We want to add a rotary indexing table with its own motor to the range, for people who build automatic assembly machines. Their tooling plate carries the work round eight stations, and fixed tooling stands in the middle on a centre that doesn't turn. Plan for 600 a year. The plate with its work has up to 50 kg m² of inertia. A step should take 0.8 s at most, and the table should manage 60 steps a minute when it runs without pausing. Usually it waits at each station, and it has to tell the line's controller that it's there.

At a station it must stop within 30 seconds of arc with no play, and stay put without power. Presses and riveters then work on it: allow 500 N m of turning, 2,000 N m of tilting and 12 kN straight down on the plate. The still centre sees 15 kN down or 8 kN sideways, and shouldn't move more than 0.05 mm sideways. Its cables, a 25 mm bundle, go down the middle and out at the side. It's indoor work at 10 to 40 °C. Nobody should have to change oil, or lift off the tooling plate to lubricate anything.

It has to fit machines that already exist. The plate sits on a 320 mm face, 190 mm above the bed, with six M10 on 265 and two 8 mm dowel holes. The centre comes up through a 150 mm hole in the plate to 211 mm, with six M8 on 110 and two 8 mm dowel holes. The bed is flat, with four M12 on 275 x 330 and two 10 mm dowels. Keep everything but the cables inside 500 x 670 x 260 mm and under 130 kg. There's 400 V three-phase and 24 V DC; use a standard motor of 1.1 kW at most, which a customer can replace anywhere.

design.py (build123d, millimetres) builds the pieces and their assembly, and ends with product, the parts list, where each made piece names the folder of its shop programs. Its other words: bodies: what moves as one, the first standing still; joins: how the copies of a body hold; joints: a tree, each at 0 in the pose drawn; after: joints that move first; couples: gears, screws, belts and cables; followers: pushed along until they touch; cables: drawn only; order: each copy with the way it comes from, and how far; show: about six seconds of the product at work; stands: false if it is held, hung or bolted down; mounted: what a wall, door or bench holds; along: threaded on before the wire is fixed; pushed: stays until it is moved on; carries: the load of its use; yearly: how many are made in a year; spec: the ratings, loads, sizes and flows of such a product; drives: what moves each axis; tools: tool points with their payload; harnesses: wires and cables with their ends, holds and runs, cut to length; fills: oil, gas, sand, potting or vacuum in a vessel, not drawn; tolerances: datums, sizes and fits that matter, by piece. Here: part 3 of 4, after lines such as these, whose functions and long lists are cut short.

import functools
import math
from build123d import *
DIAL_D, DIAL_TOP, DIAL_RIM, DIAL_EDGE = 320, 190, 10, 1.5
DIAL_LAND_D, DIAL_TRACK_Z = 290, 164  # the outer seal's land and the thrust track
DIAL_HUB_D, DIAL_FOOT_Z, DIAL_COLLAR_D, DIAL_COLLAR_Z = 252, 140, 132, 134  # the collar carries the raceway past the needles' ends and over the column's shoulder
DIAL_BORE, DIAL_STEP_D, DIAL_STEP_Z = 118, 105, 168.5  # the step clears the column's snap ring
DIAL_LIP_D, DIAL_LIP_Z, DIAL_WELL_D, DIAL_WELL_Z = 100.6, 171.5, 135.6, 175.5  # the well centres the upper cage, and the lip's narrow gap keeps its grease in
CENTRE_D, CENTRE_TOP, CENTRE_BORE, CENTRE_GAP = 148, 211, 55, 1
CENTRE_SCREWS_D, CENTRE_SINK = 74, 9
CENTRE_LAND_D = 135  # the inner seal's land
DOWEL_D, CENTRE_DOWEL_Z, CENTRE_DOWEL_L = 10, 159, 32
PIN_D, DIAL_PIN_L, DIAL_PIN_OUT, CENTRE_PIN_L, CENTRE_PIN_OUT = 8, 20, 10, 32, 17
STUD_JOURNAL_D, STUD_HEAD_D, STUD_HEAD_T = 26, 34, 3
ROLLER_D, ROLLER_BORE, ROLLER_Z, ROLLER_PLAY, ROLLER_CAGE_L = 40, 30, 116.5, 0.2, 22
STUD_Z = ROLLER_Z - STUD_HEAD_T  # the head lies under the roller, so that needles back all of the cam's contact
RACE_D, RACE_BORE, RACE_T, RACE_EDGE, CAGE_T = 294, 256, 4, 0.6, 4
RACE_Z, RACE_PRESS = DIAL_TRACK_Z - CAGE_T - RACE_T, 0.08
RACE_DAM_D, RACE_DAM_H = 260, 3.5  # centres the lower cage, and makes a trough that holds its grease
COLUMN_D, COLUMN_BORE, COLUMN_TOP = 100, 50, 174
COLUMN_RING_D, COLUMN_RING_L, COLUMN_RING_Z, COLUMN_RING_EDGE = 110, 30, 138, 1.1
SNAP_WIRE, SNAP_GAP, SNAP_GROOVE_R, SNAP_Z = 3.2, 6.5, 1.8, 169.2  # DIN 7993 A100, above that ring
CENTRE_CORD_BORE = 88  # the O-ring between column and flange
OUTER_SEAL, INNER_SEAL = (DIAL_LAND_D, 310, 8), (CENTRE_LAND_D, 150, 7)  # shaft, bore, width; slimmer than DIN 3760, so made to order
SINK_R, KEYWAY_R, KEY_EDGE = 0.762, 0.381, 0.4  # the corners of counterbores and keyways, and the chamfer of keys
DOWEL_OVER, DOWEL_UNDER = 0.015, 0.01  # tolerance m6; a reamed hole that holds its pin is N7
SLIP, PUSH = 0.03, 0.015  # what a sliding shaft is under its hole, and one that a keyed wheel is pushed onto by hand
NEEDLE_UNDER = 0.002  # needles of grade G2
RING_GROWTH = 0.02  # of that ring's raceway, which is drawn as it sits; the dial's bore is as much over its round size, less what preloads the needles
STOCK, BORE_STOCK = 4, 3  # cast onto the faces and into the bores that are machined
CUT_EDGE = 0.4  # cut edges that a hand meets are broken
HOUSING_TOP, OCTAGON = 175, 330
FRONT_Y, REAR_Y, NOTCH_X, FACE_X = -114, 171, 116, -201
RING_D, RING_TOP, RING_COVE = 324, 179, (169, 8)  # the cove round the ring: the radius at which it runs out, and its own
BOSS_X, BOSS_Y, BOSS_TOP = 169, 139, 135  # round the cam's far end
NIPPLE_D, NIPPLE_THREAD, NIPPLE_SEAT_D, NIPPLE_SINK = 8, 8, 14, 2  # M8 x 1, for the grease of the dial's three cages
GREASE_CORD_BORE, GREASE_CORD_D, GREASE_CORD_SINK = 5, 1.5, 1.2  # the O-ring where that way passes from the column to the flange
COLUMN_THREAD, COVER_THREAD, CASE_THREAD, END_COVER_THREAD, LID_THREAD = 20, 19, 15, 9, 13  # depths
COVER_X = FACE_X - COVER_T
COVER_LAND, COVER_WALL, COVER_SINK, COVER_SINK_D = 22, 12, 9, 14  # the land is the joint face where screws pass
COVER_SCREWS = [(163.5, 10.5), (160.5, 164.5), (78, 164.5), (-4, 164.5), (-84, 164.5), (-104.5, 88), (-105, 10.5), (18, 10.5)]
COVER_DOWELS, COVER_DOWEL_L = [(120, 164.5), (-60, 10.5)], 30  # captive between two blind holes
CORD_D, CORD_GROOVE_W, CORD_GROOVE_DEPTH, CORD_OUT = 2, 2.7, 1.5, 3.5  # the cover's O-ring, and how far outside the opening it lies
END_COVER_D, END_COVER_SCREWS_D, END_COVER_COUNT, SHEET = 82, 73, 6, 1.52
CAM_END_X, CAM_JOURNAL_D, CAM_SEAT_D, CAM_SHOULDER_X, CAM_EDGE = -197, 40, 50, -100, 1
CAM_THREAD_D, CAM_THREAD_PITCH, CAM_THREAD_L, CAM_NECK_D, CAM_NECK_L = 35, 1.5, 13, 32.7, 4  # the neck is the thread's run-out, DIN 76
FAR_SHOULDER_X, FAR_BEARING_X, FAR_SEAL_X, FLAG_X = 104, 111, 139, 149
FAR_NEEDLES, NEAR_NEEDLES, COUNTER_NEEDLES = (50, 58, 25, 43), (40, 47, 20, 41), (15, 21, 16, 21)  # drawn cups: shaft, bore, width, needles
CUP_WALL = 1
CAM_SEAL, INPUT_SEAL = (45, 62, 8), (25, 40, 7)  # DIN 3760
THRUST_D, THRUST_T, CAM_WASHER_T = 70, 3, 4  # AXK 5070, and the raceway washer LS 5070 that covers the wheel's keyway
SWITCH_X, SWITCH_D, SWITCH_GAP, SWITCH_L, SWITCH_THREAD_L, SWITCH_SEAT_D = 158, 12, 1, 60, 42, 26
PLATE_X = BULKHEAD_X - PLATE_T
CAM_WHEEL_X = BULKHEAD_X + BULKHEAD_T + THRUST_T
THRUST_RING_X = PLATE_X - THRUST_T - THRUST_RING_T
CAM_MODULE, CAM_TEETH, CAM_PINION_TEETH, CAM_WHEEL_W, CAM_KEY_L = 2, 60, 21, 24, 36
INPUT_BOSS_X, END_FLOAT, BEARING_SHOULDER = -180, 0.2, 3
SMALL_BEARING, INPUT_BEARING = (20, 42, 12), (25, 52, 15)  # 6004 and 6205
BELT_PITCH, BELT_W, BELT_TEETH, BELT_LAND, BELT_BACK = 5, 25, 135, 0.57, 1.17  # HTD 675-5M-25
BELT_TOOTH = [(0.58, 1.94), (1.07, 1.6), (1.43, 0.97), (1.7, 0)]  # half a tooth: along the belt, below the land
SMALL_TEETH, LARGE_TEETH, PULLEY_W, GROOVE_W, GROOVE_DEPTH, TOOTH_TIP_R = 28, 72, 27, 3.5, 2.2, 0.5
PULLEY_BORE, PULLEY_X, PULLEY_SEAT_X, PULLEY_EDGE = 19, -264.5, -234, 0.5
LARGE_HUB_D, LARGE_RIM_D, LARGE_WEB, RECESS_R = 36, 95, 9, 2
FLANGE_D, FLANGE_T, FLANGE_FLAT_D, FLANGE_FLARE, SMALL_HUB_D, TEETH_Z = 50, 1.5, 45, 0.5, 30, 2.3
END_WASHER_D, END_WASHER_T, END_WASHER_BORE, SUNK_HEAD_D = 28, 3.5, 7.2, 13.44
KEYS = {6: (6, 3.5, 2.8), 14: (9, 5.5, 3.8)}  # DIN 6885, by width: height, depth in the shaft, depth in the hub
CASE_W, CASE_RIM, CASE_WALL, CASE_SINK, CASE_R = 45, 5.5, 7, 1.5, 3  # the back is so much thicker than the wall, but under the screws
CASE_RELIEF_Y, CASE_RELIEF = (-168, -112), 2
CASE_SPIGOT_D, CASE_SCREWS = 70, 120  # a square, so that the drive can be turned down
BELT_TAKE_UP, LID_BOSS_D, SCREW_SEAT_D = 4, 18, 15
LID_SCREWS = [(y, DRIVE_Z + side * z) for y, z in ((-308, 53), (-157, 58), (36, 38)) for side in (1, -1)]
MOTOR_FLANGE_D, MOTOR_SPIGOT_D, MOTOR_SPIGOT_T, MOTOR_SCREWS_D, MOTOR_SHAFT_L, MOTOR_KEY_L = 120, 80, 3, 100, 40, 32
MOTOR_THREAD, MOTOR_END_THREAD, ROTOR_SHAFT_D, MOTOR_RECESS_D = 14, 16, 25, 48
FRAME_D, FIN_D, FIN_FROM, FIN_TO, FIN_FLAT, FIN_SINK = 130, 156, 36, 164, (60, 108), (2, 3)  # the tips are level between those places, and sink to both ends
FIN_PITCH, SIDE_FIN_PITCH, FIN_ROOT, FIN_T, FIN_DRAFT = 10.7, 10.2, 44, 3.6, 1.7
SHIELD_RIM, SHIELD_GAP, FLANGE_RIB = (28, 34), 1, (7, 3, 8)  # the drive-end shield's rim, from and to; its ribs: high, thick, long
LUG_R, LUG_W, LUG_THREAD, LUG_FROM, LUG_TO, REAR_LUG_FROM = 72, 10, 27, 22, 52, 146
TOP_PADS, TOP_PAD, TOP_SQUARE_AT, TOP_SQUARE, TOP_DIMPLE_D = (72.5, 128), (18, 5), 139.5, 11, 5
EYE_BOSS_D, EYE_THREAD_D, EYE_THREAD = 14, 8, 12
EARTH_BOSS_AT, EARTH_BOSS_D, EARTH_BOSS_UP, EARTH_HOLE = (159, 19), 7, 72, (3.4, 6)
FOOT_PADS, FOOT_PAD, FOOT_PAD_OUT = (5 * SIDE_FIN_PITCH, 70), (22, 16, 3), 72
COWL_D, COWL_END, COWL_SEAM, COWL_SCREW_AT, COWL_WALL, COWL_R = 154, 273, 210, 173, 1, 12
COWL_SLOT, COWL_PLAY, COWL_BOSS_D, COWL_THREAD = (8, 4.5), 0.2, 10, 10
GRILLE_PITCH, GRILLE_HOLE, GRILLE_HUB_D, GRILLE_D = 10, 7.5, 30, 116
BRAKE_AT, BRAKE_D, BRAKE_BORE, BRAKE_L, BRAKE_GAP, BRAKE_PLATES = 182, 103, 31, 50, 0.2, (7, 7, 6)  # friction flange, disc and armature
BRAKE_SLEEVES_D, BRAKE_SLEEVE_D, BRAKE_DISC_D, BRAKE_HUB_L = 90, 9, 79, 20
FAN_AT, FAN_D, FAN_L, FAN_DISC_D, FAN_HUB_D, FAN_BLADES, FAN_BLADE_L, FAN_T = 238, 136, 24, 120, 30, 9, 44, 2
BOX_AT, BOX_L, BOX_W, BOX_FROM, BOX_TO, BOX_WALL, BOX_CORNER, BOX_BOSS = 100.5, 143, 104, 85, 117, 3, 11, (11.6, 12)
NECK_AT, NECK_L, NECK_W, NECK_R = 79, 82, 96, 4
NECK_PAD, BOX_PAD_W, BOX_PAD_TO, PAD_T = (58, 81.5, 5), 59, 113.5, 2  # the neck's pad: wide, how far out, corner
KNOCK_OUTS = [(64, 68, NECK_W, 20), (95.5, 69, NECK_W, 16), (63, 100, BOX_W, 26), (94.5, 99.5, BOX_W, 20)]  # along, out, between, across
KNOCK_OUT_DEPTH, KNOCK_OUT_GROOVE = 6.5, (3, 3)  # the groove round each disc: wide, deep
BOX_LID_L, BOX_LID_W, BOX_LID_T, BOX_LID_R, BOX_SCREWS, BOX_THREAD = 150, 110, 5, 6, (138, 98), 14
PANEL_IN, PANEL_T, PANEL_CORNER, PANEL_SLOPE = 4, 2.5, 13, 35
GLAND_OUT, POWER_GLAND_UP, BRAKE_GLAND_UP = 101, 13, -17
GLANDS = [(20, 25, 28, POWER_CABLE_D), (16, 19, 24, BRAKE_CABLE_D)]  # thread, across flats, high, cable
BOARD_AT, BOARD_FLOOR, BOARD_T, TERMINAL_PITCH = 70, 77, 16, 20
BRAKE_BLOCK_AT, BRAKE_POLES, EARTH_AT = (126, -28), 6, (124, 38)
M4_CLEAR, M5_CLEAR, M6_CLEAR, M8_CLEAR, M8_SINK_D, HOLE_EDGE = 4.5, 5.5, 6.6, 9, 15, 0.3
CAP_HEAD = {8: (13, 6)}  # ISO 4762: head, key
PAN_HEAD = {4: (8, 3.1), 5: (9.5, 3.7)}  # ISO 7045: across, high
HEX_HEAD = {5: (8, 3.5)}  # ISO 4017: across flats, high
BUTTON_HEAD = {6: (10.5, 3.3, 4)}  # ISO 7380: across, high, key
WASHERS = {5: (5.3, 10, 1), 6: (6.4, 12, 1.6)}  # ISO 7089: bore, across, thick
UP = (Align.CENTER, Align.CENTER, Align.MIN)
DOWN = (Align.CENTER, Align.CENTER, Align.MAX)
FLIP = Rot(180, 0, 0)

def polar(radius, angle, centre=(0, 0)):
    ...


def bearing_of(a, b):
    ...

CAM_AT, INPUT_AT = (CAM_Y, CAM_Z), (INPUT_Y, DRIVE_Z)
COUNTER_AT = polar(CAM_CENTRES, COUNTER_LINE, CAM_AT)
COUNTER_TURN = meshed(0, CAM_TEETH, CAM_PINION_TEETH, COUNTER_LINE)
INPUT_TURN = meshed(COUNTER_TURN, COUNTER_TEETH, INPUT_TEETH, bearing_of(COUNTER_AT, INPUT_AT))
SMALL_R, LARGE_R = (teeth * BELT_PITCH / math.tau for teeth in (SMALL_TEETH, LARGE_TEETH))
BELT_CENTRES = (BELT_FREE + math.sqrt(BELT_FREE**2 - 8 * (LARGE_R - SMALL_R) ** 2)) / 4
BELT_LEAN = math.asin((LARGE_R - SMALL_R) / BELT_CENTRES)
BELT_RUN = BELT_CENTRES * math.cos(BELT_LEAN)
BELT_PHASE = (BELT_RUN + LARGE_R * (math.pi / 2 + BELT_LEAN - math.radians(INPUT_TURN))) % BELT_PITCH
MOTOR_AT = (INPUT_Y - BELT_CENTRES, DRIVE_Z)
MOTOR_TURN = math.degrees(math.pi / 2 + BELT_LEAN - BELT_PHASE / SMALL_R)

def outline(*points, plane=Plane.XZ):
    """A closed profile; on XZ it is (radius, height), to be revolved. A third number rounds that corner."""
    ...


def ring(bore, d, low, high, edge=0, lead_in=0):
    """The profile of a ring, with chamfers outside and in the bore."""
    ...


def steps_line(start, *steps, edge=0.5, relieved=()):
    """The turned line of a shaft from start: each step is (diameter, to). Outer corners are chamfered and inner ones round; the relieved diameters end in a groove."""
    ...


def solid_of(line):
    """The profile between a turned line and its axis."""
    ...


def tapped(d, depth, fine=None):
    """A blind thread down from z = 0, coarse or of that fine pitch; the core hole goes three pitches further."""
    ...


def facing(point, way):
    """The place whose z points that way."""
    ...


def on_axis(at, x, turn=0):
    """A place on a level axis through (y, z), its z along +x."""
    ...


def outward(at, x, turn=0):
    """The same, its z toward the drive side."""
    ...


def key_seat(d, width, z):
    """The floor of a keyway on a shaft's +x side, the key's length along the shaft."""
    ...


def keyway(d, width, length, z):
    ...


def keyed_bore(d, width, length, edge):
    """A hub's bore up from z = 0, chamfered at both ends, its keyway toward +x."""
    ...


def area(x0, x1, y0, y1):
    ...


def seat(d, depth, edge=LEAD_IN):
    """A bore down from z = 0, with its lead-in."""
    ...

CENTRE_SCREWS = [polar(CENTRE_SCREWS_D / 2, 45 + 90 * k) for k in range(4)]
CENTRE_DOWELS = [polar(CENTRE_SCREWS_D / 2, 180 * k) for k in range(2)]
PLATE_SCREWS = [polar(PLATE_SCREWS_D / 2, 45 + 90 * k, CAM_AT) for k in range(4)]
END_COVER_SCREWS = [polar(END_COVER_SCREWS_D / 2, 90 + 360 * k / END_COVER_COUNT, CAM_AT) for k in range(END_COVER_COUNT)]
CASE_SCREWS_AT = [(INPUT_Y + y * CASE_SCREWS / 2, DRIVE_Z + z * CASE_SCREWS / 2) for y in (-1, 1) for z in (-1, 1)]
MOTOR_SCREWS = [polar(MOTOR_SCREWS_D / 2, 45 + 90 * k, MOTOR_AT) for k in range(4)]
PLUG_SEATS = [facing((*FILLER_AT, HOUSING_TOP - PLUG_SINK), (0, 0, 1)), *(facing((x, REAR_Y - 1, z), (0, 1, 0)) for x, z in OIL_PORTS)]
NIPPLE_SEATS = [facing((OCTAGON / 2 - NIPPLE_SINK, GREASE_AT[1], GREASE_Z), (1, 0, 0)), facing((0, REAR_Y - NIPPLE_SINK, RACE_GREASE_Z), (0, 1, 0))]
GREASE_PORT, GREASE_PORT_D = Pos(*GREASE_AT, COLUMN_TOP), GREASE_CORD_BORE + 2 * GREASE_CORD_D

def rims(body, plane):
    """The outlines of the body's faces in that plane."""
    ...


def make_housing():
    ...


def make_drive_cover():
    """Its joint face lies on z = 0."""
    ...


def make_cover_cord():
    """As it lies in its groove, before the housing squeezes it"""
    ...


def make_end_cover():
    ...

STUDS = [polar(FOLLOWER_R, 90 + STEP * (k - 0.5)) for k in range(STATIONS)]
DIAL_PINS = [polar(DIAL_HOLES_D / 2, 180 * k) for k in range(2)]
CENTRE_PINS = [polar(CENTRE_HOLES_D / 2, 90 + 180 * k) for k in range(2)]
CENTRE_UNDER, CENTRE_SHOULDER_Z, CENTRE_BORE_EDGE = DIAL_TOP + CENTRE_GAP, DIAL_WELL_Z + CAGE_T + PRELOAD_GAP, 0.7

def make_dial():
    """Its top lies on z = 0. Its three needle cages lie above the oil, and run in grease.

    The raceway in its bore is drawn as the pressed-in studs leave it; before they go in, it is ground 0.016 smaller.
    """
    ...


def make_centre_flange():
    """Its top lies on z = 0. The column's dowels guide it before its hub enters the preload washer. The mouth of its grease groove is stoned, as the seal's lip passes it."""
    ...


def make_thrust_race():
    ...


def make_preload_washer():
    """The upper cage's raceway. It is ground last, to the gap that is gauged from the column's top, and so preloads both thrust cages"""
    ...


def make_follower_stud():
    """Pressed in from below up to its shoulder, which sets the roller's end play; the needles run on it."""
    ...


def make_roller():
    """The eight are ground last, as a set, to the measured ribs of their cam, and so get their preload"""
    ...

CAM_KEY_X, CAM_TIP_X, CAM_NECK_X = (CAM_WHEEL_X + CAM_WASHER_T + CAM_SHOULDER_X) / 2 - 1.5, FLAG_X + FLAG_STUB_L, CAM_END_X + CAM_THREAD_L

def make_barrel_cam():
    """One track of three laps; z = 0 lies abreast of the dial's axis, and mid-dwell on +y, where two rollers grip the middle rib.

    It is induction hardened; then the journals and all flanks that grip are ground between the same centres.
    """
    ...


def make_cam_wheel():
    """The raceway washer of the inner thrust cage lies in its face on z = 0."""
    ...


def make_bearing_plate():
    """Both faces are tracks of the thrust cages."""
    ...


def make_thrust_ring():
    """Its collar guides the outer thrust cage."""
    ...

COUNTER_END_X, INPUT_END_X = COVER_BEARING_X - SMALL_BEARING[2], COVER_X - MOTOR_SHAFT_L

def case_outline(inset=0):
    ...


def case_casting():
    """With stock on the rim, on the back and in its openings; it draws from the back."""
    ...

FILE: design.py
def make_belt_case():
    """Open at z = 0, its back on top."""
    with BuildPart() as case:
        add(case_casting())
        Box(2 * OCTAGON, 2 * OCTAGON, CASE_W, align=UP, mode=Mode.INTERSECT)
        with BuildSketch(Plane.XY.offset(CASE_W)):  # between the faces for motor and drive cover
            add(area(*CASE_RELIEF_Y, 0, HOUSING_TOP + STOCK))
        extrude(amount=-CASE_RELIEF, mode=Mode.SUBTRACT)
        chamfer([edge for z in (0, CASE_W) for edge in rims(case, Plane.XY.offset(z))], CUT_EDGE)
        chamfer(ShapeList(rims(case, Plane.XY.offset(CASE_W - CASE_RELIEF))).filter_by(Axis.Y, reverse=True), CUT_EDGE)
        with Locations((*INPUT_AT, CASE_W)):
            add(seat(CASE_SPIGOT_D, CASE_W), mode=Mode.SUBTRACT)
        with BuildSketch():  # the motor slides in its slots to tension the belt
            with Locations(*CASE_SCREWS_AT):
                Circle(M8_CLEAR / 2)
            with Locations(MOTOR_AT):
                SlotCenterToCenter(BELT_TAKE_UP, MOTOR_SPIGOT_D + SLIP)
            with Locations(*MOTOR_SCREWS):
                SlotCenterToCenter(BELT_TAKE_UP, M6_CLEAR)
        extrude(amount=CASE_W, mode=Mode.SUBTRACT)
        with BuildSketch():  # spot faces
            with Locations(*CASE_SCREWS_AT):
                Circle(SCREW_SEAT_D / 2)
            with Locations(*MOTOR_SCREWS):
                SlotCenterToCenter(BELT_TAKE_UP, SCREW_SEAT_D)
        extrude(amount=CASE_W - CASE_WALL, mode=Mode.SUBTRACT)
        with Locations(*[Pos(*at) * FLIP for at in LID_SCREWS]):
            add(tapped(5, LID_THREAD), mode=Mode.SUBTRACT)
    return case.part


def lid_blank():
    with BuildSketch() as blank:
        add(case_outline())
        fillet(blank.vertices(), CASE_R)
        with Locations(*LID_SCREWS):
            Circle(M5_CLEAR / 2, mode=Mode.SUBTRACT)
    return blank.sketch


def make_belt_lid():
    with BuildPart() as lid:
        extrude(lid_blank(), SHEET, dir=(0, 0, 1))
        chamfer(rims(lid, Plane.XY), CUT_EDGE)
    return lid.part


def pulley_rim(teeth):
    return teeth * BELT_PITCH / math.tau - BELT_LAND


def pulley_teeth(teeth):
    """HTD 5M, one groove on the x axis: a round floor, and round tips that touch it and the rim."""
    rim, floor = pulley_rim(teeth), GROOVE_W / 2
    hollow, tip = rim - GROOVE_DEPTH + floor, rim - TOOTH_TIP_R
    aside = math.degrees(math.acos((hollow**2 + tip**2 - (floor + TOOTH_TIP_R) ** 2) / (2 * hollow * tip)))
    before, after = (polar(floor, bearing_of((hollow, 0), polar(tip, side * aside)), (hollow, 0)) for side in (-1, 1))
    with BuildLine(mode=Mode.PRIVATE) as groove:
        RadiusArc(polar(rim, -aside), before, -TOOTH_TIP_R)
        ThreePointArc(before, (rim - GROOVE_DEPTH, 0), after)
        RadiusArc(after, polar(rim, aside), -TOOTH_TIP_R)
        RadiusArc(polar(rim, aside), polar(rim, 360 / teeth - aside), -rim)
    with BuildSketch(Plane.XY.offset(TEETH_Z)) as wheel:
        make_face([edge.rotate(Axis.Z, 360 * k / teeth) for k in range(teeth) for edge in groove.edges()])
    return wheel.sketch


LARGE_L, SMALL_L = PULLEY_SEAT_X - PULLEY_X, COVER_X - PULLEY_X
WEB_Z = [TEETH_Z + (PULLEY_W + side * LARGE_WEB) / 2 for side in (-1, 1)]


def make_large_pulley():
    hub, rim = LARGE_HUB_D / 2, LARGE_RIM_D / 2
    with BuildPart() as pulley:
        extrude(pulley_teeth(LARGE_TEETH), PULLEY_W)
        Cylinder(hub, LARGE_L, align=UP)
        for floor, mouth in zip(WEB_Z, (0, LARGE_L)):
            revolve(outline((hub, mouth), (hub, floor, RECESS_R), (rim, floor, RECESS_R), (rim, mouth)), Axis.Z, mode=Mode.SUBTRACT)
        add(keyed_bore(PULLEY_BORE, 6, LARGE_L, PULLEY_EDGE), mode=Mode.SUBTRACT)
    return pulley.part


def make_motor_pulley():
    """Its two flanges flare to lead the belt in"""
    knee, rim = FLANGE_FLAT_D / 2, FLANGE_D / 2
    flange = [(0, 0), (knee, 0), (rim, FLANGE_FLARE), (rim, FLANGE_FLARE + FLANGE_T), (knee, FLANGE_T), (0, FLANGE_T)]
    with BuildPart() as pulley:
        extrude(pulley_teeth(SMALL_TEETH), PULLEY_W)
        Cylinder(SMALL_HUB_D / 2, SMALL_L, align=UP)
        for z, way in ((TEETH_Z, -1), (TEETH_Z + PULLEY_W, 1)):
            revolve(outline(*[(r, z + way * up) for r, up in flange]), Axis.Z)
        add(keyed_bore(PULLEY_BORE, 6, SMALL_L, PULLEY_EDGE), mode=Mode.SUBTRACT)
    return pulley.part


def make_end_washer():
    with BuildPart() as washer:
        revolve(ring(0, END_WASHER_D, -END_WASHER_T, 0, PULLEY_EDGE), Axis.Z)
        CounterSinkHole(END_WASHER_BORE / 2, SUNK_HEAD_D / 2, counter_sink_angle=90)
    return washer.part


def belt_point(s, h):
    """The point s along the loop from the top of the small pulley, and h outside the pitch line."""
    lean, wrap = math.degrees(BELT_LEAN), LARGE_R * (math.pi + 2 * BELT_LEAN)
    s %= BELT_TEETH * BELT_PITCH
    if s < BELT_RUN:
        return polar(s, lean, polar(SMALL_R + h, 90 + lean))
    if s < BELT_RUN + wrap:
        return polar(LARGE_R + h, 90 + lean - math.degrees((s - BELT_RUN) / LARGE_R), (BELT_CENTRES, 0))
    if s < 2 * BELT_RUN + wrap:
        return polar(s - BELT_RUN - wrap, 180 - lean, polar(LARGE_R + h, -90 - lean, (BELT_CENTRES, 0)))
    return polar(SMALL_R + h, -90 - lean - math.degrees((s - 2 * BELT_RUN - wrap) / SMALL_R))


def make_belt():
    half = [(u, -BELT_LAND - depth) for u, depth in BELT_TOOTH]
    tooth = [(-u, h) for u, h in half[::-1]] + half
    small, large = belt_point(0, BELT_BACK), belt_point(BELT_RUN, BELT_BACK)
    with BuildPart() as belt:
        with BuildSketch():
            with BuildLine():
                Line(small, large)
                ThreePointArc(large, (BELT_CENTRES + LARGE_R + BELT_BACK, 0), (large[0], -large[1]))
                Line((large[0], -large[1]), (small[0], -small[1]))
                ThreePointArc((small[0], -small[1]), (-SMALL_R - BELT_BACK, 0), small)
            make_face()
            Polygon(*[belt_point(BELT_PHASE + k * BELT_PITCH + u, h) for k in range(BELT_TEETH) for u, h in tooth][::-1], align=None, mode=Mode.SUBTRACT)
        extrude(amount=BELT_W / 2, both=True)
    return belt.part


# ================================================================ brake motor: flange on z = 0, terminal box toward -x
def box_plane(out):
    """A plane so far out from the motor's axis, facing the box's lid: x along the motor, y up."""
    return Plane((-out, 0, 0), x_dir=(0, 0, 1), z_dir=(-1, 0, 0))


def top_plane(up):
    """A level plane so far above the motor's axis: x along the motor, y toward the housing."""
    return Plane((0, up, 0), x_dir=(0, 0, 1), z_dir=(0, 1, 0))


def radial(radius, angle, z):
    return Rot(0, 0, angle) * Pos(radius, 0, z) * Rot(0, 90, 0)


BOX_END = BOX_AT + BOX_L / 2
BOX_SCREW_SEATS = [box_plane(BOX_TO + BOX_LID_T - 1).location * Pos(BOX_AT + u * BOX_SCREWS[0] / 2, v * BOX_SCREWS[1] / 2) for u in (-1, 1) for v in (-1, 1)]
COWL_SCREW_SEATS = [radial(COWL_D / 2, 45 + 90 * k, COWL_SCREW_AT) for k in range(4)]
SHIELD_SCREW_SEATS = [Location((*polar(LUG_R, 90 * k), LUG_FROM), (180, 0, 0)) for k in range(4)]
GLAND_SEATS = [Pos(-GLAND_OUT, up, BOX_END) for up in (POWER_GLAND_UP, BRAKE_GLAND_UP)]
BOARD_SEAT = box_plane(BOARD_FLOOR).location * Pos(BOARD_AT, 0)
BRAKE_BLOCK_SEAT = box_plane(BOX_FROM + BOX_WALL).location * Pos(*BRAKE_BLOCK_AT)
EARTH_SEAT = box_plane(BOX_FROM + BOX_WALL + 6).location * Pos(*EARTH_AT)


def motor_fins():
    """Upright fins above and below, level ones at the sides."""
    tip = FIN_D / 2
    with BuildPart() as fins:
        with BuildSketch(Plane.XY.offset(FIN_FROM)):
            for side in (1, -1):
                upright = [Location((k * FIN_PITCH, side * FIN_ROOT), 90 - 90 * side) for k in range(-4, 5)]
                level = [Location((side * FIN_ROOT, (k - 4.5) * SIDE_FIN_PITCH), -90 * side) for k in range(10)]
                with Locations(*upright, *level):
                    Trapezoid(FIN_T, tip - FIN_ROOT + 1, 90 - FIN_DRAFT, align=(Align.CENTER, Align.MIN))
        extrude(amount=FIN_TO - FIN_FROM)
        revolve(solid_of([(FRAME_D / 2, FIN_FROM), (tip - FIN_SINK[0], FIN_FROM + 2), (tip, FIN_FLAT[0]), (tip, FIN_FLAT[1]), (tip - FIN_SINK[1], FIN_TO - 2), (FRAME_D / 2, FIN_TO)]),
                Axis.Z, mode=Mode.INTERSECT)
    return fins.part


def terminal_box():
    with BuildPart() as box:
        with BuildSketch(box_plane(FIN_ROOT)):
            with Locations((NECK_AT, 0)):
                RectangleRounded(NECK_L, NECK_W, NECK_R)
        extrude(amount=BOX_FROM - FIN_ROOT)
        with BuildSketch(box_plane(BOX_FROM)) as plan:
            with Locations((BOX_AT, 0)):
                Rectangle(BOX_L, BOX_W)
            chamfer(plan.vertices(), BOX_CORNER)
        extrude(amount=BOX_TO - BOX_FROM)
        with BuildSketch(box_plane(BOX_TO)):  # the screws' bosses
            with Locations((BOX_AT, 0)):
                with GridLocations(*BOX_SCREWS, 2, 2):
                    Circle(BOX_BOSS[0] / 2)
        extrude(amount=-BOX_BOSS[1])
        with BuildSketch(top_plane(0)) as pad:  # pads for the knock-outs, above and below
            add(area(NECK_AT - NECK_PAD[0] / 2, NECK_AT + NECK_PAD[0] / 2, -NECK_PAD[1], -FIN_ROOT))
            fillet(pad.vertices().group_by(Axis.Y)[0], NECK_PAD[2])
        extrude(amount=NECK_W / 2 + PAD_T, both=True)
        with BuildSketch(top_plane(0)):
            add(area(NECK_AT - BOX_PAD_W / 2, NECK_AT + BOX_PAD_W / 2, -BOX_PAD_TO, -BOX_FROM))
        extrude(amount=BOX_W / 2 + PAD_T, both=True)
    return box.part


def knock_out(d):
    """Down from z = 0: a sunk disc, with the groove at which it breaks."""
    wide, deep = KNOCK_OUT_GROOVE
    with BuildPart() as hollow:
        revolve(outline((0, 0), (d / 2 + HOLE_EDGE, 0), (d / 2, -HOLE_EDGE), (d / 2 - HOLE_EDGE, -KNOCK_OUT_DEPTH), (d / 2 - wide + HOLE_EDGE, -KNOCK_OUT_DEPTH),
                        (d / 2 - wide, deep - KNOCK_OUT_DEPTH), (0, deep - KNOCK_OUT_DEPTH)), Axis.Z)
    return hollow.part

def make_motor_frame():
    """Frame, end shields and terminal box; stator and rotor stay undrawn."""
    barrel, flange, spigot, recess = FRAME_D / 2, MOTOR_FLANGE_D / 2, MOTOR_SPIGOT_D / 2, MOTOR_RECESS_D / 2
    face = [(recess, 2), (recess, -MOTOR_SPIGOT_T), (spigot, -MOTOR_SPIGOT_T), (spigot, 0), (flange, 0), (flange + 1.5, 2)]
    rim = [(barrel - 1, SHIELD_RIM[0] - 2), (barrel + 1, SHIELD_RIM[0]), (barrel + 1, SHIELD_RIM[1]), (barrel - 1, SHIELD_RIM[1]), (barrel - 1, SHIELD_RIM[1] + SHIELD_GAP)]
    with BuildPart() as frame:
        revolve(solid_of([*face, *rim, (barrel, SHIELD_RIM[1] + SHIELD_GAP), (barrel, BRAKE_AT - 4), (barrel - 4, BRAKE_AT)]), Axis.Z)
        with BuildSketch(Plane.XY.offset(2)):  # short ribs behind the flange
            with PolarLocations(flange, 4):
                SlotOverall(*FLANGE_RIB[:2])
        extrude(amount=FLANGE_RIB[2])
        add(motor_fins())
        add(terminal_box())
        for low, high in ((LUG_FROM, SHIELD_RIM[1] - SHIELD_GAP / 2), (SHIELD_RIM[1] + SHIELD_GAP, LUG_TO), (REAR_LUG_FROM, FIN_TO)):  # lugs of the shields' screws
            with BuildSketch(Plane.XY.offset(low)):
                with PolarLocations(LUG_R - LUG_W / 2, 4):
                    SlotCenterToCenter(LUG_W, LUG_W)
            extrude(amount=high - low)
        with BuildSketch(top_plane(FIN_D / 2)):  # pads and the lifting eye's boss on the top fin
            with Locations(*[(along, 0) for along in TOP_PADS]):
                SlotOverall(*TOP_PAD)
            with Locations((TOP_SQUARE_AT, 0)):
                Rectangle(TOP_SQUARE, TOP_SQUARE)
            with Locations((BOX_AT, 0)):
                Circle(EYE_BOSS_D / 2)
        extrude(amount=FIN_ROOT - FIN_D / 2)
        with Locations(top_plane(FIN_D / 2).location * Pos(BOX_AT, 0)):
            Hole(EYE_THREAD_D / 2, EYE_THREAD)
        with Locations(top_plane(FIN_D / 2).location * Pos(TOP_SQUARE_AT, 0)):
            Cone(0, TOP_DIMPLE_D / 2, TOP_DIMPLE_D / 2, align=DOWN, mode=Mode.SUBTRACT)
        with Locations(top_plane(EARTH_BOSS_UP).location * Pos(*EARTH_BOSS_AT)):
            Cylinder(EARTH_BOSS_D / 2, EARTH_BOSS_UP - FIN_ROOT, align=DOWN)
            Hole(EARTH_HOLE[0] / 2, EARTH_HOLE[1])
        with BuildSketch(Plane.YZ.offset(FOOT_PAD_OUT)):  # pads for feet
            with Locations((0, BOX_AT)):
                with GridLocations(*FOOT_PADS, 2, 2):
                    RectangleRounded(*FOOT_PAD)
        extrude(amount=FIN_ROOT - FOOT_PAD_OUT)
        with Locations(*COWL_SCREW_SEATS):
            with Locations((0, 0, -COWL_WALL - COWL_PLAY)):
                Cylinder(COWL_BOSS_D / 2, COWL_D / 2 - barrel + 2, align=DOWN)
            Hole(2, COWL_THREAD)
        with Locations(*SHIELD_SCREW_SEATS):
            Cylinder(2.5, LUG_THREAD, align=DOWN, mode=Mode.SUBTRACT)
        with PolarLocations(MOTOR_SCREWS_D / 2, 4, 45):
            Cylinder(3, MOTOR_THREAD, align=UP, mode=Mode.SUBTRACT)
        Hole(ROTOR_SHAFT_D / 2 + 0.1)
        # the room in the terminal box
        with BuildSketch(box_plane(BOX_FROM + BOX_WALL)) as room:
            with Locations((BOX_AT, 0)):
                Rectangle(BOX_L - 2 * BOX_WALL, BOX_W - 4 * BOX_WALL)
            chamfer(room.vertices(), BOX_CORNER - 1)
        extrude(amount=BOX_TO, mode=Mode.SUBTRACT)
        with BuildSketch(box_plane(BOARD_FLOOR)):
            with Locations((NECK_AT, 0)):
                RectangleRounded(NECK_L - 2 * BOX_WALL, NECK_W - 4 * BOX_WALL, NECK_R - 1)
        extrude(amount=BOX_TO, mode=Mode.SUBTRACT)
        with Locations(EARTH_SEAT):
            Cylinder(5, 7, align=DOWN)
            Hole(2, 8)
        with Locations(*BOX_SCREW_SEATS):
            Hole(2.5, BOX_THREAD)
        for seat, (d, *_) in zip(GLAND_SEATS, GLANDS):
            with Locations(seat):
                Cylinder(d / 2, 4 * BOX_WALL, align=DOWN, mode=Mode.SUBTRACT)
        for along, out, between, d in KNOCK_OUTS:
            with Locations(*[facing((-out, side * (between / 2 + PAD_T), along), (0, side, 0)) for side in (1, -1)]):
                add(knock_out(d), mode=Mode.SUBTRACT)
    return frame.part


def make_motor_shaft():
    line = steps_line(0, (PULLEY_BORE, MOTOR_SHAFT_L), (ROTOR_SHAFT_D, MOTOR_SHAFT_L + BRAKE_AT), (PULLEY_BORE, MOTOR_SHAFT_L + FAN_AT + FAN_L), relieved=[PULLEY_BORE])
    with BuildPart() as shaft:
        revolve(solid_of(line), Axis.Z)
        extrude(keyway(PULLEY_BORE, 6, MOTOR_KEY_L, MOTOR_SHAFT_L / 2), KEYS[6][0], mode=Mode.SUBTRACT)
        with Locations(FLIP):
            add(tapped(6, MOTOR_END_THREAD), mode=Mode.SUBTRACT)
    return shaft.part


def make_motor_brake():
    """Friction flange, armature plate and coil body on three sleeves; drawn without current"""
    flange, disc, armature = BRAKE_PLATES
    with BuildPart() as brake:
        revolve(ring(BRAKE_BORE, BRAKE_D, 0, flange), Axis.Z)
        revolve(ring(BRAKE_BORE, BRAKE_D - 1, flange + disc, flange + disc + armature), Axis.Z)
        revolve(ring(BRAKE_BORE, BRAKE_D, sum(BRAKE_PLATES) + BRAKE_GAP, BRAKE_L, 1), Axis.Z)
        with PolarLocations(BRAKE_SLEEVES_D / 2, 3, 90):
            Cylinder(BRAKE_SLEEVE_D / 2, BRAKE_L + 4, align=UP)
    return brake.part


def make_motor_brake_disc():
    with BuildPart() as disc:
        revolve(ring(PULLEY_BORE, BRAKE_DISC_D, 0, BRAKE_PLATES[1]), Axis.Z)
        revolve(ring(PULLEY_BORE, BRAKE_BORE - 1, 0, BRAKE_HUB_L), Axis.Z)
    return disc.part


def make_motor_fan():
    bore, hub, disc = PULLEY_BORE / 2, FAN_HUB_D / 2, FAN_DISC_D / 2
    with BuildPart() as fan:
        revolve(outline((bore, 0), (disc, 0), (disc, FAN_T), (hub + 1, 2 * FAN_T), (hub, FAN_L), (bore, FAN_L)), Axis.Z)
        with BuildSketch():
            with PolarLocations((FAN_D - FAN_BLADE_L) / 2, FAN_BLADES):
                Rectangle(FAN_BLADE_L, FAN_T)
        extrude(amount=FAN_L - FAN_T)
    return fan.part


def make_motor_cowl():
    length, seam = COWL_END - FIN_TO, COWL_SEAM - FIN_TO
    with BuildPart() as cowl:
        Cylinder(COWL_D / 2, length, align=UP)
        fillet(cowl.edges().group_by(Axis.Z)[-1], COWL_R)
        offset(amount=-COWL_WALL, openings=cowl.faces().sort_by(Axis.Z)[0])
        revolve(outline((COWL_D / 2 - 0.5, seam), (COWL_D / 2 + 0.5, seam - 1), (COWL_D / 2 + 0.5, seam + 1)), Axis.Z, mode=Mode.SUBTRACT)
        with BuildSketch(Plane.XY.offset(length)):  # the grille
            with Locations(*[place for place in GridLocations(GRILLE_PITCH, GRILLE_PITCH, 12, 12).local_locations if GRILLE_HUB_D < 2 * place.position.length < GRILLE_D]):
                Rectangle(GRILLE_HOLE, GRILLE_HOLE)
        extrude(amount=-2 * COWL_WALL, mode=Mode.SUBTRACT)
        with BuildSketch(*[Plane(Pos(0, 0, -FIN_TO) * seat) for seat in COWL_SCREW_SEATS]):
            SlotOverall(*COWL_SLOT, rotation=90)
        extrude(amount=-2 * COWL_WALL, mode=Mode.SUBTRACT)
    return cowl.part


def make_motor_box_lid():
    with BuildPart() as lid:
        with BuildSketch():
            RectangleRounded(BOX_LID_L, BOX_LID_W, BOX_LID_R)
        extrude(amount=BOX_LID_T)
        fillet(lid.edges().group_by(Axis.Z)[-1], 0.8)
        with BuildSketch(Plane.XY.offset(BOX_LID_T)) as panel:
            Rectangle(BOX_LID_L - 2 * PANEL_IN, BOX_LID_W - 2 * PANEL_IN)
            chamfer(panel.vertices(), PANEL_CORNER)
            fillet(panel.vertices(), BOX_LID_R - 1)
        extrude(amount=PANEL_T, taper=PANEL_SLOPE)
        with Locations((0, 0, BOX_LID_T)):
            with GridLocations(*BOX_SCREWS, 2, 2):
                CounterBoreHole(M5_CLEAR / 2, 5, 1)
    return lid.part


def make_motor_terminal_board():
    """Six M4 studs with their nuts; one row of three is bridged, for star"""
    with BuildPart() as board:
        Box(2 * TERMINAL_PITCH, 3 * TERMINAL_PITCH + 4, BOARD_T - 3, align=UP)
        with BuildSketch(Plane.XY.offset(BOARD_T - 3)):
            with GridLocations(TERMINAL_PITCH, TERMINAL_PITCH, 2, 3):
                RegularPolygon(3.5, 6, major_radius=False)
        extrude(amount=3)
        with GridLocations(TERMINAL_PITCH, TERMINAL_PITCH, 2, 3):
            Cylinder(2, BOARD_T + 8, align=UP)
        with BuildSketch(Plane.XY.offset(BOARD_T)):
            with Locations((-TERMINAL_PITCH / 2, 0)):
                SlotCenterToCenter(2 * TERMINAL_PITCH, 9, rotation=90)
        extrude(amount=1)
    return board.part


def make_motor_brake_terminals():
    """Two poles for the brake's coil and two for the winding's thermal protector"""
    with BuildPart() as block:
        Box(16, 4 * BRAKE_POLES + 2, 15, align=UP)
        with Locations((0, 0, 15)):
            with GridLocations(8, BRAKE_POLES, 2, 4):
                Hole(2, 3)
    return block.part


# ================================================================ bought parts
def make_gland(thread, flats, high, cable):
    """Nylon cable gland, drawn tightened on its cable; the thread points to -z."""
    with BuildPart() as gland:
        Cylinder(thread / 2, 8, align=DOWN)
        with BuildSketch():
            RegularPolygon(flats / 2, 6, major_radius=False)
        extrude(amount=0.2 * high)
        Cylinder(0.48 * flats, high, align=UP)
        fillet(gland.edges().group_by(Axis.Z)[-1], 0.24 * high)
        with BuildSketch(Plane.XY.offset(0.26 * high)):  # the dome nut, with ribbed corners
            RegularPolygon(flats / 2, 6, major_radius=False)
            with Locations(*[Location(polar(0.5 * flats, corner + rib), corner + rib) for corner in range(0, 360, 60) for rib in (-10, 0, 10)]):
                SlotOverall(0.16 * flats, 0.06 * flats)
        extrude(amount=0.48 * high)
        Hole(cable / 2)
    return gland.part


def make_cap_screw(d, length):
    head, key = CAP_HEAD[d]
    with BuildPart() as screw:
        revolve(outline((0, -length), (d / 2 - 0.6, -length), (d / 2, 0.6 - length), (d / 2, 0), (head / 2, 0), (head / 2, 0.9 * d), (head / 2 - 0.1 * d, d), (0, d)), Axis.Z)
        with BuildSketch(Plane.XY.offset(d)):
            RegularPolygon(key / 2, 6, major_radius=False)
        extrude(amount=-0.55 * d, mode=Mode.SUBTRACT)
    return screw.part


def make_hex_screw(d, length):
    flats, high = HEX_HEAD[d]
    with BuildPart() as screw:
        with BuildSketch():
            RegularPolygon(flats / 2, 6, major_radius=False)
        extrude(amount=high)
        Cone(0.475 * flats + 1.73 * high, 0.475 * flats, high, align=UP, mode=Mode.INTERSECT)
        revolve(outline((0, -length), (d / 2 - 0.6, -length), (d / 2, 0.6 - length), (d / 2, 0), (0, 0)), Axis.Z)
    return screw.part


def make_button_screw(d, length):
    """Its low head leaves room for the belt, and takes a key beside it."""
    head, high, key = BUTTON_HEAD[d]
    with BuildPart() as screw:
        with BuildSketch(Plane.XZ):
            with BuildLine():
                shank = Polyline((0.4 * head / 2, high), (0, high), (0, -length), (d / 2 - 0.6, -length), (d / 2, 0.6 - length), (d / 2, 0), (head / 2, 0), (head / 2, 0.15 * high))
                RadiusArc(shank @ 1, shank @ 0, -head / 2)
            make_face()
        revolve(axis=Axis.Z)
        with BuildSketch(Plane.XY.offset(high)):
            RegularPolygon(key / 2, 6, major_radius=False)
        extrude(amount=-0.65 * high, mode=Mode.SUBTRACT)
    return screw.part


def make_pan_screw(d, length):
    head, high = PAN_HEAD[d]
    with BuildPart() as screw:
        Cylinder(head / 2, high, align=UP)
        fillet(screw.edges().group_by(Axis.Z)[-1], 0.55 * high)
        with BuildSketch(Plane.XY.offset(high)):
            Rectangle(d, 0.22 * d)
            Rectangle(0.22 * d, d)
        extrude(amount=-0.6 * high, mode=Mode.SUBTRACT)
        revolve(outline((0, -length), (d / 2 - 0.5, -length), (d / 2, 0.5 - length), (d / 2, 0), (0, 0)), Axis.Z)
    return screw.part


def make_sunk_screw():
    """ISO 10642 M6 x 16"""
    with BuildPart() as screw:
        revolve(outline((0, -16), (2.4, -16), (3, -15.4), (3, -3.72), (6.72, 0), (0, 0)), Axis.Z)
        with BuildSketch():
            RegularPolygon(2, 6, major_radius=False)
        extrude(amount=-2.6, mode=Mode.SUBTRACT)
    return screw.part


def make_ring(bore, d, width, edge=0, lead_in=0):
    with BuildPart() as part:
        revolve(ring(bore, d, 0, width, edge, lead_in), Axis.Z)
    return part.part


def make_dowel(d, length, thread=0):
    """A ground pin; with a thread to pull it by, DIN 7979."""
    with BuildPart() as pin:
        revolve(ring(0, d + DOWEL_OVER, 0, length, min(0.1 * d, 0.8)), Axis.Z)
        if thread:
            with Locations((0, 0, length)):
                add(tapped(thread, 8), mode=Mode.SUBTRACT)
    return pin.part


def make_snap_ring():
    gap = math.degrees(2 * math.asin(SNAP_GAP / COLUMN_D))
    with BuildPart() as wire:
        Torus(COLUMN_D / 2, SNAP_WIRE / 2, major_angle=360 - gap, rotation=(0, 0, gap / 2))
    return wire.part


def make_cord(bore, thick):
    """An O-ring as it lies in its groove, before the flange squeezes it."""
    with BuildPart() as cord:
        Torus((bore + thick) / 2, thick / 2)
    return cord.part


def make_key(width, length, edge=KEY_EDGE):
    with BuildPart() as key:
        with BuildSketch():
            SlotOverall(length, width)
        extrude(amount=KEYS[width][0])
        if edge:
            chamfer(key.edges().filter_by(Plane.XY), edge)
    return key.part


def make_inner_ring(bore, d, width):
    return make_ring(bore, bore + 0.32 * (d - bore), width, lead_in=0.5)


def make_outer_ring(bore, d, width):
    """With the room of balls and cage, which lies back from the rings' faces."""
    with BuildPart() as outer:
        revolve(ring(bore + 0.68 * (d - bore), d, 0, width, 0.5), Axis.Z)
        revolve(ring(bore + 0.32 * (d - bore) + 0.4, d - 2, 0.08 * width, 0.92 * width), Axis.Z)
    return outer.part


def make_needle_cup(bore, d, width, count):
    needle = (d - bore) / 2 - CUP_WALL
    with BuildPart() as cup:
        revolve(ring(bore + 0.4 * needle, d, -width / 2, width / 2), Axis.Z)
        fillet(cup.edges().filter_by(GeomType.CIRCLE).group_by(SortBy.RADIUS)[-1], 0.8 * CUP_WALL)
        revolve(ring(0, d - 2 * CUP_WALL, CUP_WALL - width / 2, width / 2 - CUP_WALL), Axis.Z, mode=Mode.SUBTRACT)
    return Pos(0, 0, width / 2) * cup.part


def make_cup_needles(bore, d, width, count):
    needle, room = (d - bore) / 2 - CUP_WALL, width - 2 * CUP_WALL
    with BuildPart() as needles:
        revolve(ring(bore + 0.6 * needle, bore + 1.5 * needle, 0.1 - room / 2, room / 2 - 0.1), Axis.Z)
        with PolarLocations((bore + needle) / 2, count):
            Cylinder((needle - NEEDLE_UNDER) / 2, room - 0.4 * needle - 0.6)
    return Pos(0, 0, width / 2) * needles.part


def make_needle_cage(bore, d, width):
    """Needles in their cage, between a shaft and a bore."""
    needle, middle = (d - bore) / 2, (d + bore) / 4
    with BuildPart() as cage:
        revolve(ring(2 * middle - 0.45 * needle, 2 * middle + 0.45 * needle, 0, width), Axis.Z)
        with Locations((0, 0, width / 2)):
            with PolarLocations(middle, int(math.tau * middle / (1.6 * needle))):
                Cylinder((needle - NEEDLE_UNDER) / 2, width - 2)
    return cage.part


def make_thrust_cage(bore, d, thick):
    """Needles that lie radially in a flat cage."""
    with BuildPart() as cage:
        revolve(ring(bore + 0.2, d, 0.2 * thick, 0.8 * thick), Axis.Z)
        count = int(math.pi * bore / (2.5 * thick))
        with Locations(*[radial((d + bore) / 4, 360 * k / count, thick / 2) for k in range(count)]):
            Cylinder(thick / 2, (d - bore) / 2 - 4)
    return cage.part


def make_lip_seal(shaft, bore, width):
    """The air side lies on z = 0; lip and rim are drawn as they sit, though sold with their interference"""
    r, room = shaft / 2, (bore - shaft) / 2
    case = [(0.93, 0), (1, 0.1), (1, 0.9), (0.93, 1), (0.76, 1), (0.72, 0.95), (0.72, 0.28)]
    lip = [(0.3, 0.28), (0.25, 0.42), (0.3, 0.56), (0.4, 0.6), (0.4, 0.85), (0.3, 0.95), (0.23, 0.95), (0, 0.72), (0.2, 0.28), (0, 0.1), (0, 0.04), (0.22, 0)]
    with BuildPart() as seal:
        revolve(outline(*[(r + a * room, b * width) for a, b in case], *[(r + a * width, b * width) for a, b in lip]), Axis.Z)
    return seal.part


def make_lock_nut():
    """M35 x 1.5, with spanner slots; its pressing face lies on z = 0."""
    with BuildPart() as nut:
        revolve(ring(CAM_THREAD_D, 52, 0, 12, 1.5), Axis.Z)
        with PolarLocations(26, 3, 60):
            Box(4, 5, 24, mode=Mode.SUBTRACT)
        with Locations(*[radial(26, 120 * k, 7) for k in range(3)]):
            CounterBoreHole(1.5, 3, 1, 3)
    return nut.part


PLUG_LINE = [(4.3, -8), (5, -7.3), (5, -1.5), (4.2, -1.5), (4.2, 0), (7, 0), (7, 2.5), (6.5, 3)]


def make_oil_plug():
    """DIN 910 M10 x 1; the collar's underside lies on z = 0."""
    with BuildPart() as plug:
        with BuildSketch(Plane.XY.offset(3)):
            RegularPolygon(5, 6, major_radius=False)
        extrude(amount=6)
        Cone(4.75 + 1.73 * 9, 4.75, 9, align=UP, mode=Mode.INTERSECT)
        revolve(solid_of(PLUG_LINE), Axis.Z)
    return plug.part


def make_level_plug():
    """DIN 908 M10 x 1, with a socket"""
    with BuildPart() as plug:
        revolve(solid_of(PLUG_LINE), Axis.Z)
        with BuildSketch(Plane.XY.offset(3)):
            RegularPolygon(2.5, 6, major_radius=False)
        extrude(amount=-5, mode=Mode.SUBTRACT)
    return plug.part


# DIN 71412 A, M8 x 1; the hexagon's underside lies on z = 0
GREASE_NIPPLE_D = NIPPLE_D  # thread, major diameter
GREASE_NIPPLE_DEEP = 5.5  # length of the thread
GREASE_NIPPLE_AF = 9  # hexagon, across flats
GREASE_NIPPLE_BODY = 3  # height of the hexagon
GREASE_NIPPLE_ANGLE = 0  # the head's lean from the thread's axis
GREASE_NIPPLE_Z = 3  # height at which the head's axis leaves the thread's
GREASE_NIPPLE_OUT = 0  # along the head's axis to its foot
GREASE_NIPPLE_HEAD = 6.5  # diameter of the head's bead, which the coupler grips


def make_grease_nipple():
    lean = math.radians(GREASE_NIPPLE_ANGLE)
    along = (math.sin(lean), 0, math.cos(lean))
    with BuildPart() as nipple:
        Cylinder(GREASE_NIPPLE_D / 2, GREASE_NIPPLE_DEEP, align=(Align.CENTER, Align.CENTER, Align.MAX))
        chamfer(nipple.edges().group_by(Axis.Z)[0], 0.6)
        with BuildSketch():
            RegularPolygon(GREASE_NIPPLE_AF / 2, 6, major_radius=False, rotation=30)  # a flat faces +x
        extrude(amount=GREASE_NIPPLE_BODY)
        with BuildSketch(Plane(origin=(0, 0, GREASE_NIPPLE_Z), x_dir=(along[2], 0, -along[0]), z_dir=(0, -1, 0))):  # half the head
            f = GREASE_NIPPLE_OUT
            Polygon((0, 0), (3, 0), (3, f), (2.45, f + 1.4), (2.45, f + 2.8), (GREASE_NIPPLE_HEAD / 2, f + 3.8), (GREASE_NIPPLE_HEAD / 2, f + 4.9), (1.6, f + 7.5), (0, f + 7.5), align=None)
        revolve(axis=Axis((0, 0, GREASE_NIPPLE_Z), along))
        with Locations(Plane(origin=(0, 0, GREASE_NIPPLE_Z), x_dir=(along[2], 0, -along[0]), z_dir=along).offset(GREASE_NIPPLE_OUT + 7.5)):
            Cylinder(1, 1, mode=Mode.SUBTRACT)
            with Locations((0, 0, -0.9)):
                Sphere(0.9)  # the ball that closes it
        with Locations((0, 0, -GREASE_NIPPLE_DEEP)):
            Cylinder(1.25, GREASE_NIPPLE_DEEP + GREASE_NIPPLE_Z, align=(Align.CENTER, Align.CENTER, Align.MIN), mode=Mode.SUBTRACT)
    return nipple.part


def make_switch():
    """Inductive, M12 x 1; the sensing face lies on z = 0, the plug below."""
    with BuildPart() as barrel:
        revolve(outline((0, 0), (6, 0), (6, -SWITCH_THREAD_L), (5.3, -SWITCH_THREAD_L), (5.3, 10 - SWITCH_L), (6, 10 - SWITCH_L), (6, -SWITCH_L),
                        (4.8, -SWITCH_L), (4.8, 6 - SWITCH_L), (0, 6 - SWITCH_L)), Axis.Z)
    return barrel.part


def make_switch_nut():
    with BuildPart() as nut:
        with BuildSketch():
            RegularPolygon(8.5, 6, major_radius=False)
            Circle(6, mode=Mode.SUBTRACT)
        extrude(amount=4)
    return nut.part


# ================================================================ assembly
MOTOR = on_axis(MOTOR_AT, COVER_X)
MOTOR_SHAFT = on_axis(MOTOR_AT, COVER_X - MOTOR_SHAFT_L, MOTOR_TURN)
COUNTERSHAFT, INPUT_SHAFT = on_axis(COUNTER_AT, 0, COUNTER_TURN), on_axis(INPUT_AT, 0, INPUT_TURN)
BALL_BEARINGS = [on_axis(COUNTER_AT, COUNTER_END_X), on_axis(INPUT_AT, INPUT_BOSS_X)]

if __name__ == "__main__":
    stud, roller, roller_cage = make_follower_stud(), make_roller(), make_needle_cage(STUD_JOURNAL_D, ROLLER_BORE, ROLLER_CAGE_L)
    cam_thrust, end_washer, sunk_screw = make_thrust_cage(CAM_SEAT_D, THRUST_D, THRUST_T), make_end_washer(), make_sunk_screw()
    small_inner, small_outer = make_inner_ring(*SMALL_BEARING), make_outer_ring(*SMALL_BEARING)
    m8x20, m8x30, m8x45 = (make_cap_screw(8, length) for length in (20, 30, 45))
    m4x8, m5x12, m5x25, m6x20 = make_pan_screw(4, 8), make_pan_screw(5, 12), make_hex_screw(5, 25), make_button_screw(6, 20)
    plug, plug_ring, m5_washer, m6_washer = make_oil_plug(), make_ring(10.2, 14, 1), make_ring(*WASHERS[5]), make_ring(*WASHERS[6])
    cover_dowel, centre_dowel, nipple = make_dowel(DOWEL_D, COVER_DOWEL_L), make_dowel(DOWEL_D, CENTRE_DOWEL_L, 6), make_grease_nipple()
    assembly = Compound(children=[
        make_housing(),  # Housing-1
        on_axis((0, 0), FACE_X) * make_drive_cover(),  # Drive cover-1
        on_axis((0, 0), FACE_X - CORD_GROOVE_DEPTH + CORD_D / 2) * make_cover_cord(),  # Cover O-ring-1
        *[outward(at, COVER_X + COVER_SINK) * m8x30 for at in COVER_SCREWS],  # Cover screw
        *[outward(at, FACE_X + COVER_DOWEL_L / 2) * cover_dowel for at in COVER_DOWELS],  # Cover dowel
        on_axis(CAM_AT, BOSS_X) * make_end_cover(),  # End cover-1
        *[on_axis(at, BOSS_X + SHEET) * m4x8 for at in END_COVER_SCREWS],  # End cover screw
        *[seat * plug_ring for seat in PLUG_SEATS],  # Plug ring
        *[seat * Pos(0, 0, 1) * plug for seat in PLUG_SEATS[:2]],  # Oil plug
        PLUG_SEATS[2] * Pos(0, 0, 1) * make_level_plug(),  # Level plug-1
        *[seat * nipple for seat in NIPPLE_SEATS],  # Grease nipple
        Pos(0, 0, DIAL_TOP) * make_dial(),  # Dial-1
        Pos(*DIAL_PINS[1], DIAL_TOP + DIAL_PIN_OUT - DIAL_PIN_L) * make_dowel(PIN_D, DIAL_PIN_L, 5),  # Dial pin-1
        *[Pos(*at, STUD_Z) * stud for at in STUDS],  # Follower stud
        *[Pos(*at, ROLLER_Z) * roller for at in STUDS],  # Roller
        *[Pos(*at, (ROLLER_Z + DIAL_FOOT_Z - ROLLER_CAGE_L) / 2) * roller_cage for at in STUDS],  # Roller cage
        Pos(0, 0, RACE_Z) * make_thrust_race(),  # Thrust race-1
        Pos(0, 0, RACE_Z + RACE_T) * make_thrust_cage(RACE_DAM_D, DIAL_LAND_D, CAGE_T),  # Lower thrust cage-1
        Pos(0, 0, COLUMN_RING_Z) * make_ring(COLUMN_D, COLUMN_RING_D + RING_GROWTH, COLUMN_RING_L, 0.5, COLUMN_RING_EDGE),  # Column ring-1
        Pos(0, 0, SNAP_Z) * make_snap_ring(),  # Column snap ring-1
        Pos(0, 0, COLUMN_TOP - CORD_GROOVE_DEPTH + CORD_D / 2) * make_cord(CENTRE_CORD_BORE, CORD_D),  # Centre O-ring-1
        GREASE_PORT * Pos(0, 0, GREASE_CORD_D / 2 - GREASE_CORD_SINK) * make_cord(GREASE_CORD_BORE, GREASE_CORD_D),  # Grease O-ring-1
        Pos(0, 0, COLUMN_RING_Z) * make_needle_cage(COLUMN_RING_D + RING_GROWTH, DIAL_BORE + RING_GROWTH, COLUMN_RING_L),  # Column cage-1
        Pos(0, 0, DIAL_WELL_Z) * make_thrust_cage(COLUMN_D, CENTRE_LAND_D, CAGE_T),  # Upper thrust cage-1
        Pos(0, 0, CENTRE_SHOULDER_Z) * make_preload_washer(),  # Preload washer-1
        Pos(0, 0, RING_TOP) * FLIP * make_lip_seal(*OUTER_SEAL),  # Outer dial seal-1
        Pos(0, 0, DIAL_TOP) * FLIP * make_lip_seal(*INNER_SEAL),  # Inner dial seal-1
        Pos(0, 0, CENTRE_TOP) * make_centre_flange(),  # Centre flange-1
        *[Pos(*at, CENTRE_TOP - CENTRE_SINK) * m8x45 for at in CENTRE_SCREWS],  # Centre screw
        *[Pos(*at, CENTRE_DOWEL_Z) * centre_dowel for at in CENTRE_DOWELS],  # Centre dowel
        Pos(*CENTRE_PINS[0], CENTRE_TOP + CENTRE_PIN_OUT - CENTRE_PIN_L) * make_dowel(PIN_D, CENTRE_PIN_L, 5),  # Centre pin-1
        on_axis(CAM_AT, 0) * make_barrel_cam(),  # Barrel cam-1
        on_axis(CAM_AT, 0) * key_seat(CAM_SEAT_D, 14, CAM_KEY_X).location * make_key(14, CAM_KEY_L),  # Cam key-1
        on_axis(CAM_AT, CAM_WHEEL_X) * make_cam_wheel(),  # Cam wheel-1
        on_axis(CAM_AT, CAM_WHEEL_X) * make_ring(CAM_SEAT_D + 0.1, THRUST_D, CAM_WASHER_T, HOLE_EDGE, HOLE_EDGE),  # Cam raceway washer-1
        *[on_axis(CAM_AT, x - THRUST_T) * cam_thrust for x in (CAM_WHEEL_X, PLATE_X)],  # Cam thrust cage
        on_axis(CAM_AT, PLATE_X) * make_bearing_plate(),  # Bearing plate-1
        *[outward(at, PLATE_X) * m8x20 for at in PLATE_SCREWS],  # Plate screw

        on_axis(CAM_AT, PLATE_X + 1) * make_needle_cup(*NEAR_NEEDLES),  # Near cam cup-1
        on_axis(CAM_AT, PLATE_X + 1) * make_cup_needles(*NEAR_NEEDLES),  # Near cam needles-1
        on_axis(CAM_AT, FAR_BEARING_X) * make_needle_cup(*FAR_NEEDLES),  # Far cam cup-1
        on_axis(CAM_AT, FAR_BEARING_X) * make_cup_needles(*FAR_NEEDLES),  # Far cam needles-1
        on_axis(CAM_AT, THRUST_RING_X) * make_thrust_ring(),  # Thrust ring-1
        outward(CAM_AT, THRUST_RING_X) * make_lock_nut(),  # Lock nut-1
        outward(CAM_AT, FAR_SEAL_X + CAM_SEAL[2]) * make_lip_seal(*CAM_SEAL),  # Cam seal-1
